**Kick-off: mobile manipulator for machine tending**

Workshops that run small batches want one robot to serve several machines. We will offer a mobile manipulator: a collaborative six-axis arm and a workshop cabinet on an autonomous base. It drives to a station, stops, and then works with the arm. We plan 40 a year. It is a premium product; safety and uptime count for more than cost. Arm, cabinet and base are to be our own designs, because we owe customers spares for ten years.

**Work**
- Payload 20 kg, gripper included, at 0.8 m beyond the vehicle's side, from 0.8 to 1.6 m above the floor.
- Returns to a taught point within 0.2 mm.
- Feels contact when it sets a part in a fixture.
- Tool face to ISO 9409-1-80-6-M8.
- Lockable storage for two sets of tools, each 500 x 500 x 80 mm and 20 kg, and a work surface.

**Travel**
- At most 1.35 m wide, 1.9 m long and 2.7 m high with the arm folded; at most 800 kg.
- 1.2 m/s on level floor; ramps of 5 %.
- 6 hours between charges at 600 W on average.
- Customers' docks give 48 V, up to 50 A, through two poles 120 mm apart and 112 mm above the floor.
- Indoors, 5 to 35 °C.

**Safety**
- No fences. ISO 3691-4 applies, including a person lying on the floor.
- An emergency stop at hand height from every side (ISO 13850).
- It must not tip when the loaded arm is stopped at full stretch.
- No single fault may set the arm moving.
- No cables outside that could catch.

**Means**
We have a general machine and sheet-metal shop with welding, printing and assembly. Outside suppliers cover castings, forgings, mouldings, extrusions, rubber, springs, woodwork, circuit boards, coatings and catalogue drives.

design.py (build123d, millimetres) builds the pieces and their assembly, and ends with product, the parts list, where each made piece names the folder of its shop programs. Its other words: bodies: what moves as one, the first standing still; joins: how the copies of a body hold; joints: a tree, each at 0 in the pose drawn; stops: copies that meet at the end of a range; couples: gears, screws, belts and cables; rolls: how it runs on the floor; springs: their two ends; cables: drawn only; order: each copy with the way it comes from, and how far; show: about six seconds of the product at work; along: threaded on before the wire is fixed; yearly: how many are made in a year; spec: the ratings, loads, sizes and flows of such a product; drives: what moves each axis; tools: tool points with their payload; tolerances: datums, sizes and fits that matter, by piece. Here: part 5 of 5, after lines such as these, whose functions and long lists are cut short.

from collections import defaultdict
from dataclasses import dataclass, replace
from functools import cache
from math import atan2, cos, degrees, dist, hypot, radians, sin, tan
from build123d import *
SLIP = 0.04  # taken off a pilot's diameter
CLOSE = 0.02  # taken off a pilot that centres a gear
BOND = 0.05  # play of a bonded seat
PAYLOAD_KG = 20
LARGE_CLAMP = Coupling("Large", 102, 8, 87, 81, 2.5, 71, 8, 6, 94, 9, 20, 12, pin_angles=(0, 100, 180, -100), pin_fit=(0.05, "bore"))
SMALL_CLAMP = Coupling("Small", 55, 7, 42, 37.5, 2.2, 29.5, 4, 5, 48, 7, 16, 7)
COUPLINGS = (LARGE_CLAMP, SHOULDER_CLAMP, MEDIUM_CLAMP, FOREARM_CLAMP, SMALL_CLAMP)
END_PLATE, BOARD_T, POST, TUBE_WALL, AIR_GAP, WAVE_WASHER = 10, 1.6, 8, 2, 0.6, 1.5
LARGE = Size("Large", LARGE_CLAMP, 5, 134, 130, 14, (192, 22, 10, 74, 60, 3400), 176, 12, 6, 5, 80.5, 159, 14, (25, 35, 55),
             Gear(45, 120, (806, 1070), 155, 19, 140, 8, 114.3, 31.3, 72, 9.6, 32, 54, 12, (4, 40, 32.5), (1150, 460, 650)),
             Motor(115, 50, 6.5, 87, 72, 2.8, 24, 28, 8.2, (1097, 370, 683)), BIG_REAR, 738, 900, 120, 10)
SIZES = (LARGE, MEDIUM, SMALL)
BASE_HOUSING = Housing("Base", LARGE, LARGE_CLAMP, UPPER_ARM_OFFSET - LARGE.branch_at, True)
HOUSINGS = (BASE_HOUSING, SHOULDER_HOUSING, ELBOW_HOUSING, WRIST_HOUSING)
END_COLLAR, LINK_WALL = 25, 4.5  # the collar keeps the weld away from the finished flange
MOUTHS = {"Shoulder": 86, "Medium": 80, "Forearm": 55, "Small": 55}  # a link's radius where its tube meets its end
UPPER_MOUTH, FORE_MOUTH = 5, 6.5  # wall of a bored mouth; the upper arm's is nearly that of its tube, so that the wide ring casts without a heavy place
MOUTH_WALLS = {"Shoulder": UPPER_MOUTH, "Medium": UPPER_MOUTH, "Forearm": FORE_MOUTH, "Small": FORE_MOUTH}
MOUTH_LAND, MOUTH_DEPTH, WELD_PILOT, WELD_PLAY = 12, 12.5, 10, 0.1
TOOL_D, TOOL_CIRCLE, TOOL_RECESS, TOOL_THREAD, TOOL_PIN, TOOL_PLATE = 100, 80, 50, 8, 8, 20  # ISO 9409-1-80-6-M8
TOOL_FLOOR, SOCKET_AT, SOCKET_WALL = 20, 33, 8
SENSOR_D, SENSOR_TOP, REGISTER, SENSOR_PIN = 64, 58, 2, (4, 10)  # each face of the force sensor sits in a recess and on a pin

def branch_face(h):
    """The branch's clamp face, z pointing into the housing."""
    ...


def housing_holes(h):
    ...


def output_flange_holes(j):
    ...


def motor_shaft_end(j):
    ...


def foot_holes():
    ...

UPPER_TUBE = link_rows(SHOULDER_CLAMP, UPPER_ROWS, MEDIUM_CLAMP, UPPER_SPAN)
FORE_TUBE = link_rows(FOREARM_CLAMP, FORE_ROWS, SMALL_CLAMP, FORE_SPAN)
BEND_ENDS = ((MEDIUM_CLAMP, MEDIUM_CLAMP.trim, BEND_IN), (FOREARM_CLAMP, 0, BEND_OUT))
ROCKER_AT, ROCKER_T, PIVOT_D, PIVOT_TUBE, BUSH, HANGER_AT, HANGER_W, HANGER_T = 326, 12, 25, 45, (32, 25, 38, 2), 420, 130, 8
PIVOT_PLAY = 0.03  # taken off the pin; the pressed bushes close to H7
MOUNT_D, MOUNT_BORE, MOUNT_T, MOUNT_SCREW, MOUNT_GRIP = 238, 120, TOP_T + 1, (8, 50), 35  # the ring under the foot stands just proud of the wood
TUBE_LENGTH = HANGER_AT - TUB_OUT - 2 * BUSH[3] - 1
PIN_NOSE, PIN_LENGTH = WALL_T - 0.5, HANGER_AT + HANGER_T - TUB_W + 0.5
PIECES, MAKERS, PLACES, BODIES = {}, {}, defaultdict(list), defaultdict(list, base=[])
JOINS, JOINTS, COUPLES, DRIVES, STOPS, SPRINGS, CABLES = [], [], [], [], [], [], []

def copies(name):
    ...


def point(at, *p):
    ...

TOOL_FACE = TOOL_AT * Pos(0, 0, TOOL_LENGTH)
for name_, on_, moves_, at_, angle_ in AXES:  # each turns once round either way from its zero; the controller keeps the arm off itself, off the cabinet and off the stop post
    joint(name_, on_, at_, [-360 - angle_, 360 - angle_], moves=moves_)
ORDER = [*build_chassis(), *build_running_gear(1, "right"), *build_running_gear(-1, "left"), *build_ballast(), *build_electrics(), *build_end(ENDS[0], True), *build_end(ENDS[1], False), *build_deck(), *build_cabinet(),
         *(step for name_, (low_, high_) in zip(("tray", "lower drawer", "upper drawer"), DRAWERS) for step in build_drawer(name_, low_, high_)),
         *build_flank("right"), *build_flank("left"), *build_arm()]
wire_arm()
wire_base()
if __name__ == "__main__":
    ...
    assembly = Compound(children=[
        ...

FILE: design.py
        *copies("Stop post"),  # Stop post
        *copies("Stop post lid"),  # Stop post lid
        *copies("Top rim"),  # Top rim
        *copies("Button screw M5x10, nylon lock patch"),  # Button screw M5x10, nylon lock patch
        *copies("Display bezel"),  # Display bezel
        *copies("Display window"),  # Display window
        *copies("Display"),  # Display
        *copies("Battery hatch"),  # Battery hatch
        *copies("Button screw M10x20, nylon lock patch"),  # Button screw M10x20, nylon lock patch
        *copies("Sole bar"),  # Sole bar
        *copies("Frame post"),  # Frame post
        *copies("Frame side tube"),  # Frame side tube
        *copies("Slide carrier"),  # Slide carrier
        *copies("Frame cross tube"),  # Frame cross tube
        *copies("Lock rail"),  # Lock rail
        *copies("Cable bar"),  # Cable bar
        *copies("Backing plate"),  # Backing plate
        *copies("Top lug"),  # Top lug
        *copies("Cabinet front wall"),  # Cabinet front wall
        *copies("Wall rib"),  # Wall rib
        *copies("Mount ring"),  # Mount ring
        *copies("Dowel pin 8x20"),  # Dowel pin 8x20
        *copies("Worktop"),  # Worktop
        *copies("Cable clamp"),  # Cable clamp
        *copies("Cap screw M6x30, nylon lock patch"),  # Cap screw M6x30, nylon lock patch
        *copies("Edge bush 80x20"),  # Edge bush 80x20
        *copies("Rivet nut"),  # Rivet nut
        *copies("Cap screw M8x50, thread lock"),  # Cap screw M8x50, thread lock
        *copies("Large socket bracket"),  # Large socket bracket
        *copies("Link socket"),  # Link socket
        *copies("Cap screw M3x6, thread lock"),  # Cap screw M3x6, thread lock
        *copies("Cap screw M3x8, thread lock"),  # Cap screw M3x8, thread lock
        *copies("Tapping screw 5.5x38"),  # Tapping screw 5.5x38
        *copies("Tray"),  # Tray
        *copies("Drawer back"),  # Drawer back
        *copies("Tray front"),  # Tray front
        *copies("Pull"),  # Pull
        *copies("Lock barrel"),  # Lock barrel
        *copies("Lock plug"),  # Lock plug
        *copies("Lock nut"),  # Lock nut
        *copies("Button screw M4x8, nylon lock patch"),  # Button screw M4x8, nylon lock patch
        *copies("Pendant socket"),  # Pendant socket
        *copies("Panel nut M16"),  # Panel nut M16
        *copies("Arm controller"),  # Arm controller
        *copies("Slide cabinet rail"),  # Slide cabinet rail
        *copies("Slide drawer rail"),  # Slide drawer rail
        *copies("Button screw M4x6, nylon lock patch"),  # Button screw M4x6, nylon lock patch
        *copies("Button screw M5x12, nylon lock patch"),  # Button screw M5x12, nylon lock patch
        *copies("Drawer box"),  # Drawer box
        *copies("Drawer front"),  # Drawer front
        *copies("Cabinet side wall"),  # Cabinet side wall
        *copies("Arm release button"),  # Arm release button
        *copies("Button screw M5x16, nylon lock patch"),  # Button screw M5x16, nylon lock patch
        *copies("Foot"),  # Foot
        *copies("Blanking plug"),  # Blanking plug
        *copies("Cap screw M10x90, thread lock"),  # Cap screw M10x90, thread lock
        *copies("Base housing"),  # Base housing
        *copies("Large motor housing"),  # Large motor housing
        *copies("Large end plate"),  # Large end plate
        *copies("Large bearing retainer"),  # Large bearing retainer
        *copies("Large adapter ring"),  # Large adapter ring
        *copies("Large motor shaft"),  # Large motor shaft
        *copies("Large rotor hub"),  # Large rotor hub
        *copies("Large output flange"),  # Large output flange
        *copies("Large output hub"),  # Large output hub
        *copies("Large output shaft"),  # Large output shaft
        *copies("Large drive board"),  # Large drive board
        *copies("Large guide plate"),  # Large guide plate
        *copies("Large harness sleeve"),  # Large harness sleeve
        *copies("Large cap trim"),  # Large cap trim
        *copies("Large cap"),  # Large cap
        *copies("Large cap gasket"),  # Large cap gasket
        *copies("Large motor stator"),  # Large motor stator
        *copies("Large motor windings"),  # Large motor windings
        *copies("Large motor rotor"),  # Large motor rotor
        *copies("Large circular spline"),  # Large circular spline
        *copies("Large flexspline"),  # Large flexspline
        *copies("Large wave generator"),  # Large wave generator
        *copies("Large main bearing outer ring"),  # Large main bearing outer ring
        *copies("Large main bearing inner ring"),  # Large main bearing inner ring
        *copies("Large main bearing lip seal"),  # Large main bearing lip seal
        *copies("Large O-ring"),  # Large O-ring
        *copies("Large V-ring"),  # Large V-ring
        *copies("Large motor bearing outer ring"),  # Large motor bearing outer ring
        *copies("Large motor bearing inner ring"),  # Large motor bearing inner ring
        *copies("Large pilot bearing outer ring"),  # Large pilot bearing outer ring
        *copies("Large pilot bearing inner ring"),  # Large pilot bearing inner ring
        *copies("Large wave washer"),  # Large wave washer
        *copies("Large brake body"),  # Large brake body
        *copies("Large brake disc"),  # Large brake disc
        *copies("Large motor encoder ring"),  # Large motor encoder ring
        *copies("Large output encoder ring"),  # Large output encoder ring
        *copies("Set screw M3x5, nylon lock patch"),  # Set screw M3x5, nylon lock patch
        *copies("Encoder reader"),  # Encoder reader
        *copies("Large lead bush"),  # Large lead bush
        *copies("Large cable bush"),  # Large cable bush
        *copies("Large cable tie"),  # Large cable tie
        *copies("Large harness plug"),  # Large harness plug
        *copies("Signal plug"),  # Signal plug
        *copies("Brake plug"),  # Brake plug
        *copies("Large motor plug"),  # Large motor plug
        *copies("Heat bridge"),  # Heat bridge
        *copies("Gap pad"),  # Gap pad
        *copies("Dowel pin 8x16"),  # Dowel pin 8x16
        *copies("Dowel pin 6x12"),  # Dowel pin 6x12
        *copies("Dowel pin 4x40"),  # Dowel pin 4x40
        *copies("Cap screw M4x20, thread lock"),  # Cap screw M4x20, thread lock
        *copies("Cap screw M8x35, thread lock"),  # Cap screw M8x35, thread lock
        *copies("Cap screw M6x25, thread lock"),  # Cap screw M6x25, thread lock
        *copies("Cap screw M12x55, thread lock"),  # Cap screw M12x55, thread lock
        *copies("Cap screw M4x30, thread lock"),  # Cap screw M4x30, thread lock
        *copies("Standoff M4x30"),  # Standoff M4x30
        *copies("Standoff M4x45.0"),  # Standoff M4x45.0
        *copies("Cap screw M4x8, nylon lock patch"),  # Cap screw M4x8, nylon lock patch
        *copies("Standoff M4x8"),  # Standoff M4x8
        *copies("Large clamp half"),  # Large clamp half
        *copies("Large flat ring"),  # Large flat ring
        *copies("Cap screw M6x20, thread lock"),  # Cap screw M6x20, thread lock
        *copies("Large trim ring"),  # Large trim ring
        *copies("Shoulder housing"),  # Shoulder housing
        *copies("Upper arm tube"),  # Upper arm tube
        *copies("Shoulder tube end"),  # Shoulder tube end
        *copies("Medium tube end"),  # Medium tube end
        *copies("Shoulder socket bracket"),  # Shoulder socket bracket
        *copies("Shoulder clamp half"),  # Shoulder clamp half
        *copies("Shoulder flat ring"),  # Shoulder flat ring
        *copies("Elbow housing"),  # Elbow housing
        *copies("Medium motor housing"),  # Medium motor housing
        *copies("Medium adapter ring"),  # Medium adapter ring
        *copies("Medium motor shaft"),  # Medium motor shaft
        *copies("Medium rotor hub"),  # Medium rotor hub
        *copies("Medium output flange"),  # Medium output flange
        *copies("Medium output hub"),  # Medium output hub
        *copies("Medium output shaft"),  # Medium output shaft
        *copies("Medium cap trim"),  # Medium cap trim
        *copies("Medium cap"),  # Medium cap
        *copies("Medium cap gasket"),  # Medium cap gasket
        *copies("Medium motor stator"),  # Medium motor stator
        *copies("Medium motor windings"),  # Medium motor windings
        *copies("Medium motor rotor"),  # Medium motor rotor
        *copies("Medium circular spline"),  # Medium circular spline
        *copies("Medium flexspline"),  # Medium flexspline
        *copies("Medium wave generator"),  # Medium wave generator
        *copies("Medium main bearing outer ring"),  # Medium main bearing outer ring
        *copies("Medium main bearing inner ring"),  # Medium main bearing inner ring
        *copies("Medium main bearing lip seal"),  # Medium main bearing lip seal
        *copies("Medium O-ring"),  # Medium O-ring
        *copies("Medium brake body"),  # Medium brake body
        *copies("Medium brake disc"),  # Medium brake disc
        *copies("Medium cable bush"),  # Medium cable bush
        *copies("Forearm harness plug"),  # Forearm harness plug
        *copies("Dowel pin 4x35"),  # Dowel pin 4x35
        *copies("Cap screw M6x35, thread lock"),  # Cap screw M6x35, thread lock
        *copies("Cap screw M10x45, thread lock"),  # Cap screw M10x45, thread lock
        *copies("Medium clamp half"),  # Medium clamp half
        *copies("Medium flat ring"),  # Medium flat ring
        *copies("Elbow counterpart"),  # Elbow counterpart
        *copies("Medium trim ring"),  # Medium trim ring
        *copies("Forearm tube"),  # Forearm tube
        *copies("Forearm tube end"),  # Forearm tube end
        *copies("Small tube end"),  # Small tube end
        *copies("Dowel pin 4x8"),  # Dowel pin 4x8

        *copies("Forearm socket bracket"),  # Forearm socket bracket
        *copies("Forearm clamp half"),  # Forearm clamp half
        *copies("Forearm flat ring"),  # Forearm flat ring
        *copies("Cap screw M5x16, thread lock"),  # Cap screw M5x16, thread lock
        *copies("Wrist housing"),  # Wrist housing
        *copies("Small motor housing"),  # Small motor housing
        *copies("Small end plate"),  # Small end plate
        *copies("Small bearing retainer"),  # Small bearing retainer
        *copies("Small adapter ring"),  # Small adapter ring
        *copies("Small motor shaft"),  # Small motor shaft
        *copies("Small rotor hub"),  # Small rotor hub
        *copies("Small output flange"),  # Small output flange
        *copies("Small output hub"),  # Small output hub
        *copies("Small output shaft"),  # Small output shaft
        *copies("Small drive board"),  # Small drive board
        *copies("Small guide plate"),  # Small guide plate
        *copies("Small harness sleeve"),  # Small harness sleeve
        *copies("Small cap trim"),  # Small cap trim
        *copies("Small cap"),  # Small cap
        *copies("Small cap gasket"),  # Small cap gasket
        *copies("Small motor stator"),  # Small motor stator
        *copies("Small motor windings"),  # Small motor windings
        *copies("Small motor rotor"),  # Small motor rotor
        *copies("Small circular spline"),  # Small circular spline
        *copies("Small flexspline"),  # Small flexspline
        *copies("Small wave generator"),  # Small wave generator
        *copies("Small main bearing outer ring"),  # Small main bearing outer ring
        *copies("Small main bearing inner ring"),  # Small main bearing inner ring
        *copies("Small main bearing lip seal"),  # Small main bearing lip seal
        *copies("Small O-ring"),  # Small O-ring
        *copies("Small V-ring"),  # Small V-ring
        *copies("Small motor bearing outer ring"),  # Small motor bearing outer ring
        *copies("Small motor bearing inner ring"),  # Small motor bearing inner ring
        *copies("Small pilot bearing outer ring"),  # Small pilot bearing outer ring
        *copies("Small pilot bearing inner ring"),  # Small pilot bearing inner ring
        *copies("Small wave washer"),  # Small wave washer
        *copies("Small brake body"),  # Small brake body
        *copies("Small brake disc"),  # Small brake disc
        *copies("Small motor encoder ring"),  # Small motor encoder ring
        *copies("Small output encoder ring"),  # Small output encoder ring
        *copies("Small lead bush"),  # Small lead bush
        *copies("Small cable bush"),  # Small cable bush
        *copies("Small cable tie"),  # Small cable tie
        *copies("Small harness plug"),  # Small harness plug
        *copies("Small motor plug"),  # Small motor plug
        *copies("Dowel pin 3x28"),  # Dowel pin 3x28
        *copies("Cap screw M3x20, thread lock"),  # Cap screw M3x20, thread lock
        *copies("Cap screw M4x25, thread lock"),  # Cap screw M4x25, thread lock
        *copies("Cap screw M3x16, thread lock"),  # Cap screw M3x16, thread lock
        *copies("Standoff M3x20"),  # Standoff M3x20
        *copies("Standoff M3x35.000000000000014"),  # Standoff M3x35.000000000000014
        *copies("Cap screw M3x8, nylon lock patch"),  # Cap screw M3x8, nylon lock patch
        *copies("Standoff M3x8"),  # Standoff M3x8
        *copies("Small trim ring, grey"),  # Small trim ring, grey
        *copies("Small clamp half"),  # Small clamp half
        *copies("Small flat ring"),  # Small flat ring
        *copies("Small trim ring"),  # Small trim ring
        *copies("Tool harness plug"),  # Tool harness plug
        *copies("Tool flange body"),  # Tool flange body
        *copies("Force sensor"),  # Force sensor
        *copies("Dowel pin 4x10"),  # Dowel pin 4x10
        *copies("Tool flange gasket"),  # Tool flange gasket
        *copies("Tool flange"),  # Tool flange
        *copies("Tool socket"),  # Tool socket
        *copies("Cap screw M5x14, thread lock"),  # Cap screw M5x14, thread lock
    ])


def round_fit(d, z, band, face=Plane.XY):
    """A round face that is held closer than the general tolerance."""
    return {"at": point(face.location, -d / 2, 0, z), "size": band}


def flat_fit(r, z, band=0.05):
    """A flat face that is held closer, plus or minus."""
    return {"at": [-r, 0, z], "place": band}


def spigot_fit(c):
    return round_fit(2 * c.spigot - SLIP, -1, "js7")


def socket_fit(c, face=Plane.XY):
    return round_fit(2 * c.spigot, 2, "H7", face)


def pin_fits(h, zone=0.04):
    """Pins that go in together are placed closely."""
    return [{"at": point(h.plane.location, x, y, -2), "d": h.d, "size": "H7", "position": zone} for x, y in h.points]


FITS = {h.name + " housing": [round_fit(h.size.bearing[0], h.size.cup, "H6"), socket_fit(h.branch, branch_face(h))] for h in HOUSINGS}
for j_ in SIZES:
    g_, r_ = j_.gear, j_.rear
    FITS[j_.name + " output flange"] = [round_fit(g_.bore, j_.flange - 2, "H6"), spigot_fit(j_.out)]
    FITS[j_.name + " output hub"] = [round_fit(g_.bore - CLOSE, j_.cup, "js6"), round_fit(r_.tube + BOND, j_.cup, "H7")]
    FITS[j_.name + " output shaft"] = [round_fit(r_.pilot[0] - CLOSE / 2, j_.board, "js6")]
    FITS[j_.name + " adapter ring"] = [round_fit(j_.bearing[0] - CLOSE, j_.cup + 2, "js6"), round_fit(g_.od, j_.front - 2, "H6")]
    FITS[j_.name + " motor housing"] = [round_fit(g_.od - CLOSE, j_.front + 2, "js6"), round_fit(r_.bearing[1], j_.front + 6, "H6"), round_fit(j_.motor.od + BOND, j_.stack + 5, "H7"), flat_fit(r_.bearing[1] / 2 - 1, j_.front + 3)]
    FITS[j_.name + " motor shaft"] = [round_fit(r_.hub_seat + r_.press, j_.spline + 5, "js6"), *(round_fit(r_.bearing[0], z + 4, "js6") for z in (j_.front, j_.back)), round_fit(r_.bearing[0] + 4, j_.stack, "h7"),
                                      round_fit(r_.ring_seat, motor_shaft_end(j_) - 2, "h7"), round_fit(r_.pilot[1], motor_shaft_end(j_) - 2, "JS6"), flat_fit(r_.bearing[0] / 2 + 1, j_.back)]
    FITS[j_.name + " rotor hub"] = [round_fit(r_.bearing[0] + 4 + BOND, j_.stack, "H7"), round_fit(j_.motor.bore - BOND, j_.stack + 5, "h7")]
    FITS[r_.name + " end plate"] = [round_fit(r_.bearing[1], 4, "H6"), round_fit(j_.motor.od + BOND - CLOSE, -0.5, "js6"), flat_fit(r_.bearing[1] / 2 - 1, r_.bearing[2] + WAVE_WASHER)]
for c_ in COUPLINGS[1:]:
    FITS[c_.name + " tube end"] = [spigot_fit(c_), round_fit(2 * (MOUTHS[c_.name] - MOUTH_WALLS[c_.name]) - WELD_PLAY, c_.shoulder + END_COLLAR + 4, "h8")]
for name_, rows_, mouth_ in (("Upper arm tube", UPPER_TUBE, UPPER_MOUTH), ("Forearm tube", FORE_TUBE, FORE_MOUTH)):
    FITS[name_] = [round_fit(2 * (r - mouth_), z + inward, "H9") for (z, r), inward in ((rows_[0], 4), (rows_[-1], -4))]
FITS["Elbow counterpart"] = [socket_fit(c, face) for c, _, face in BEND_ENDS]
FITS["Pivot tube"] = [round_fit(BUSH[0], TUBE_LENGTH / 2, "H7")]
FITS["Pivot pin"] = [round_fit(PIVOT_D - PIVOT_PLAY, PIN_LENGTH / 2, "js7")]
FITS["Foot"] = [socket_fit(LARGE_CLAMP), *pin_fits(foot_holes()[0])]
FITS["Base housing"] += pin_fits(housing_holes(BASE_HOUSING)[-1])
FITS["Large output flange"] += pin_fits(output_flange_holes(LARGE)[-1], 0.03)
FITS["Mount ring"] = [flat_fit(MOUNT_D / 2 - 3, MOUNT_T)]
FITS["Tool flange body"] = [socket_fit(SMALL_CLAMP), round_fit(SENSOR_D, TOOL_FLOOR + 1, "H7")]
FITS["Tool flange"] = [round_fit(SENSOR_TOP, 1, "H7"), round_fit(TOOL_RECESS, TOOL_PLATE - 3, "H7"), round_fit(TOOL_D, TOOL_PLATE / 2, "h8"), {"at": [TOOL_CIRCLE / 2, 0, TOOL_PLATE - 3], "d": TOOL_PIN, "size": "H7", "position": 0.05}]
TOLERANCES = {name: {"general": "ISO 2768-mK", "features": features} for name, features in FITS.items()}

product = {
    "name": "Mobile manipulator: collaborative robot arm on an autonomous mobile base",
    "yearly": 40,
    "pieces": PIECES,
    "bodies": BODIES,
    "joins": JOINS,
    "joints": JOINTS,
    "stops": STOPS,
    "couples": COUPLES,
    "springs": SPRINGS,
    "drives": DRIVES,
    "tools": [{"on": "Tool flange-1", "at": point(TOOL_FACE, 0, 0, 0), "payload_kg": PAYLOAD_KG}],
    "rolls": {"along": [0, -1, 0], "wheels": [["left wheel", "Drive wheel-2"], ["right wheel", "Drive wheel-1"],
                                              *([j["name"], BODIES[j["name"]][0]] for j in JOINTS if j["name"].endswith("castor wheel"))]},
    "cables": CABLES,
    "order": ORDER,
    "tolerances": TOLERANCES,
    "show": [{"light": True, "seconds": 0.3},
             {"move": {"roll": 900}, "seconds": 1.5},
             {"move": {"base joint": 110, "shoulder": -30, "elbow": 70, "wrist 1": -40, "wrist 2": -60}, "seconds": 1.5},
             {"move": {"base joint": 110, "shoulder": -50, "elbow": 85, "wrist 1": -10, "wrist 2": 0, "wrist 3": 360}, "seconds": 1.5},
             {"move": {"base joint": 0, "shoulder": 0, "elbow": 0, "wrist 1": 0, "wrist 2": 0, "wrist 3": 0}, "seconds": 1.5}],
    "spec": {"grams": 780000,
             "volts": 48, "watts": 600, "run_hours": 6, "mates": [["Tool flange-1", f"PCD {TOOL_CIRCLE}"]]},
}
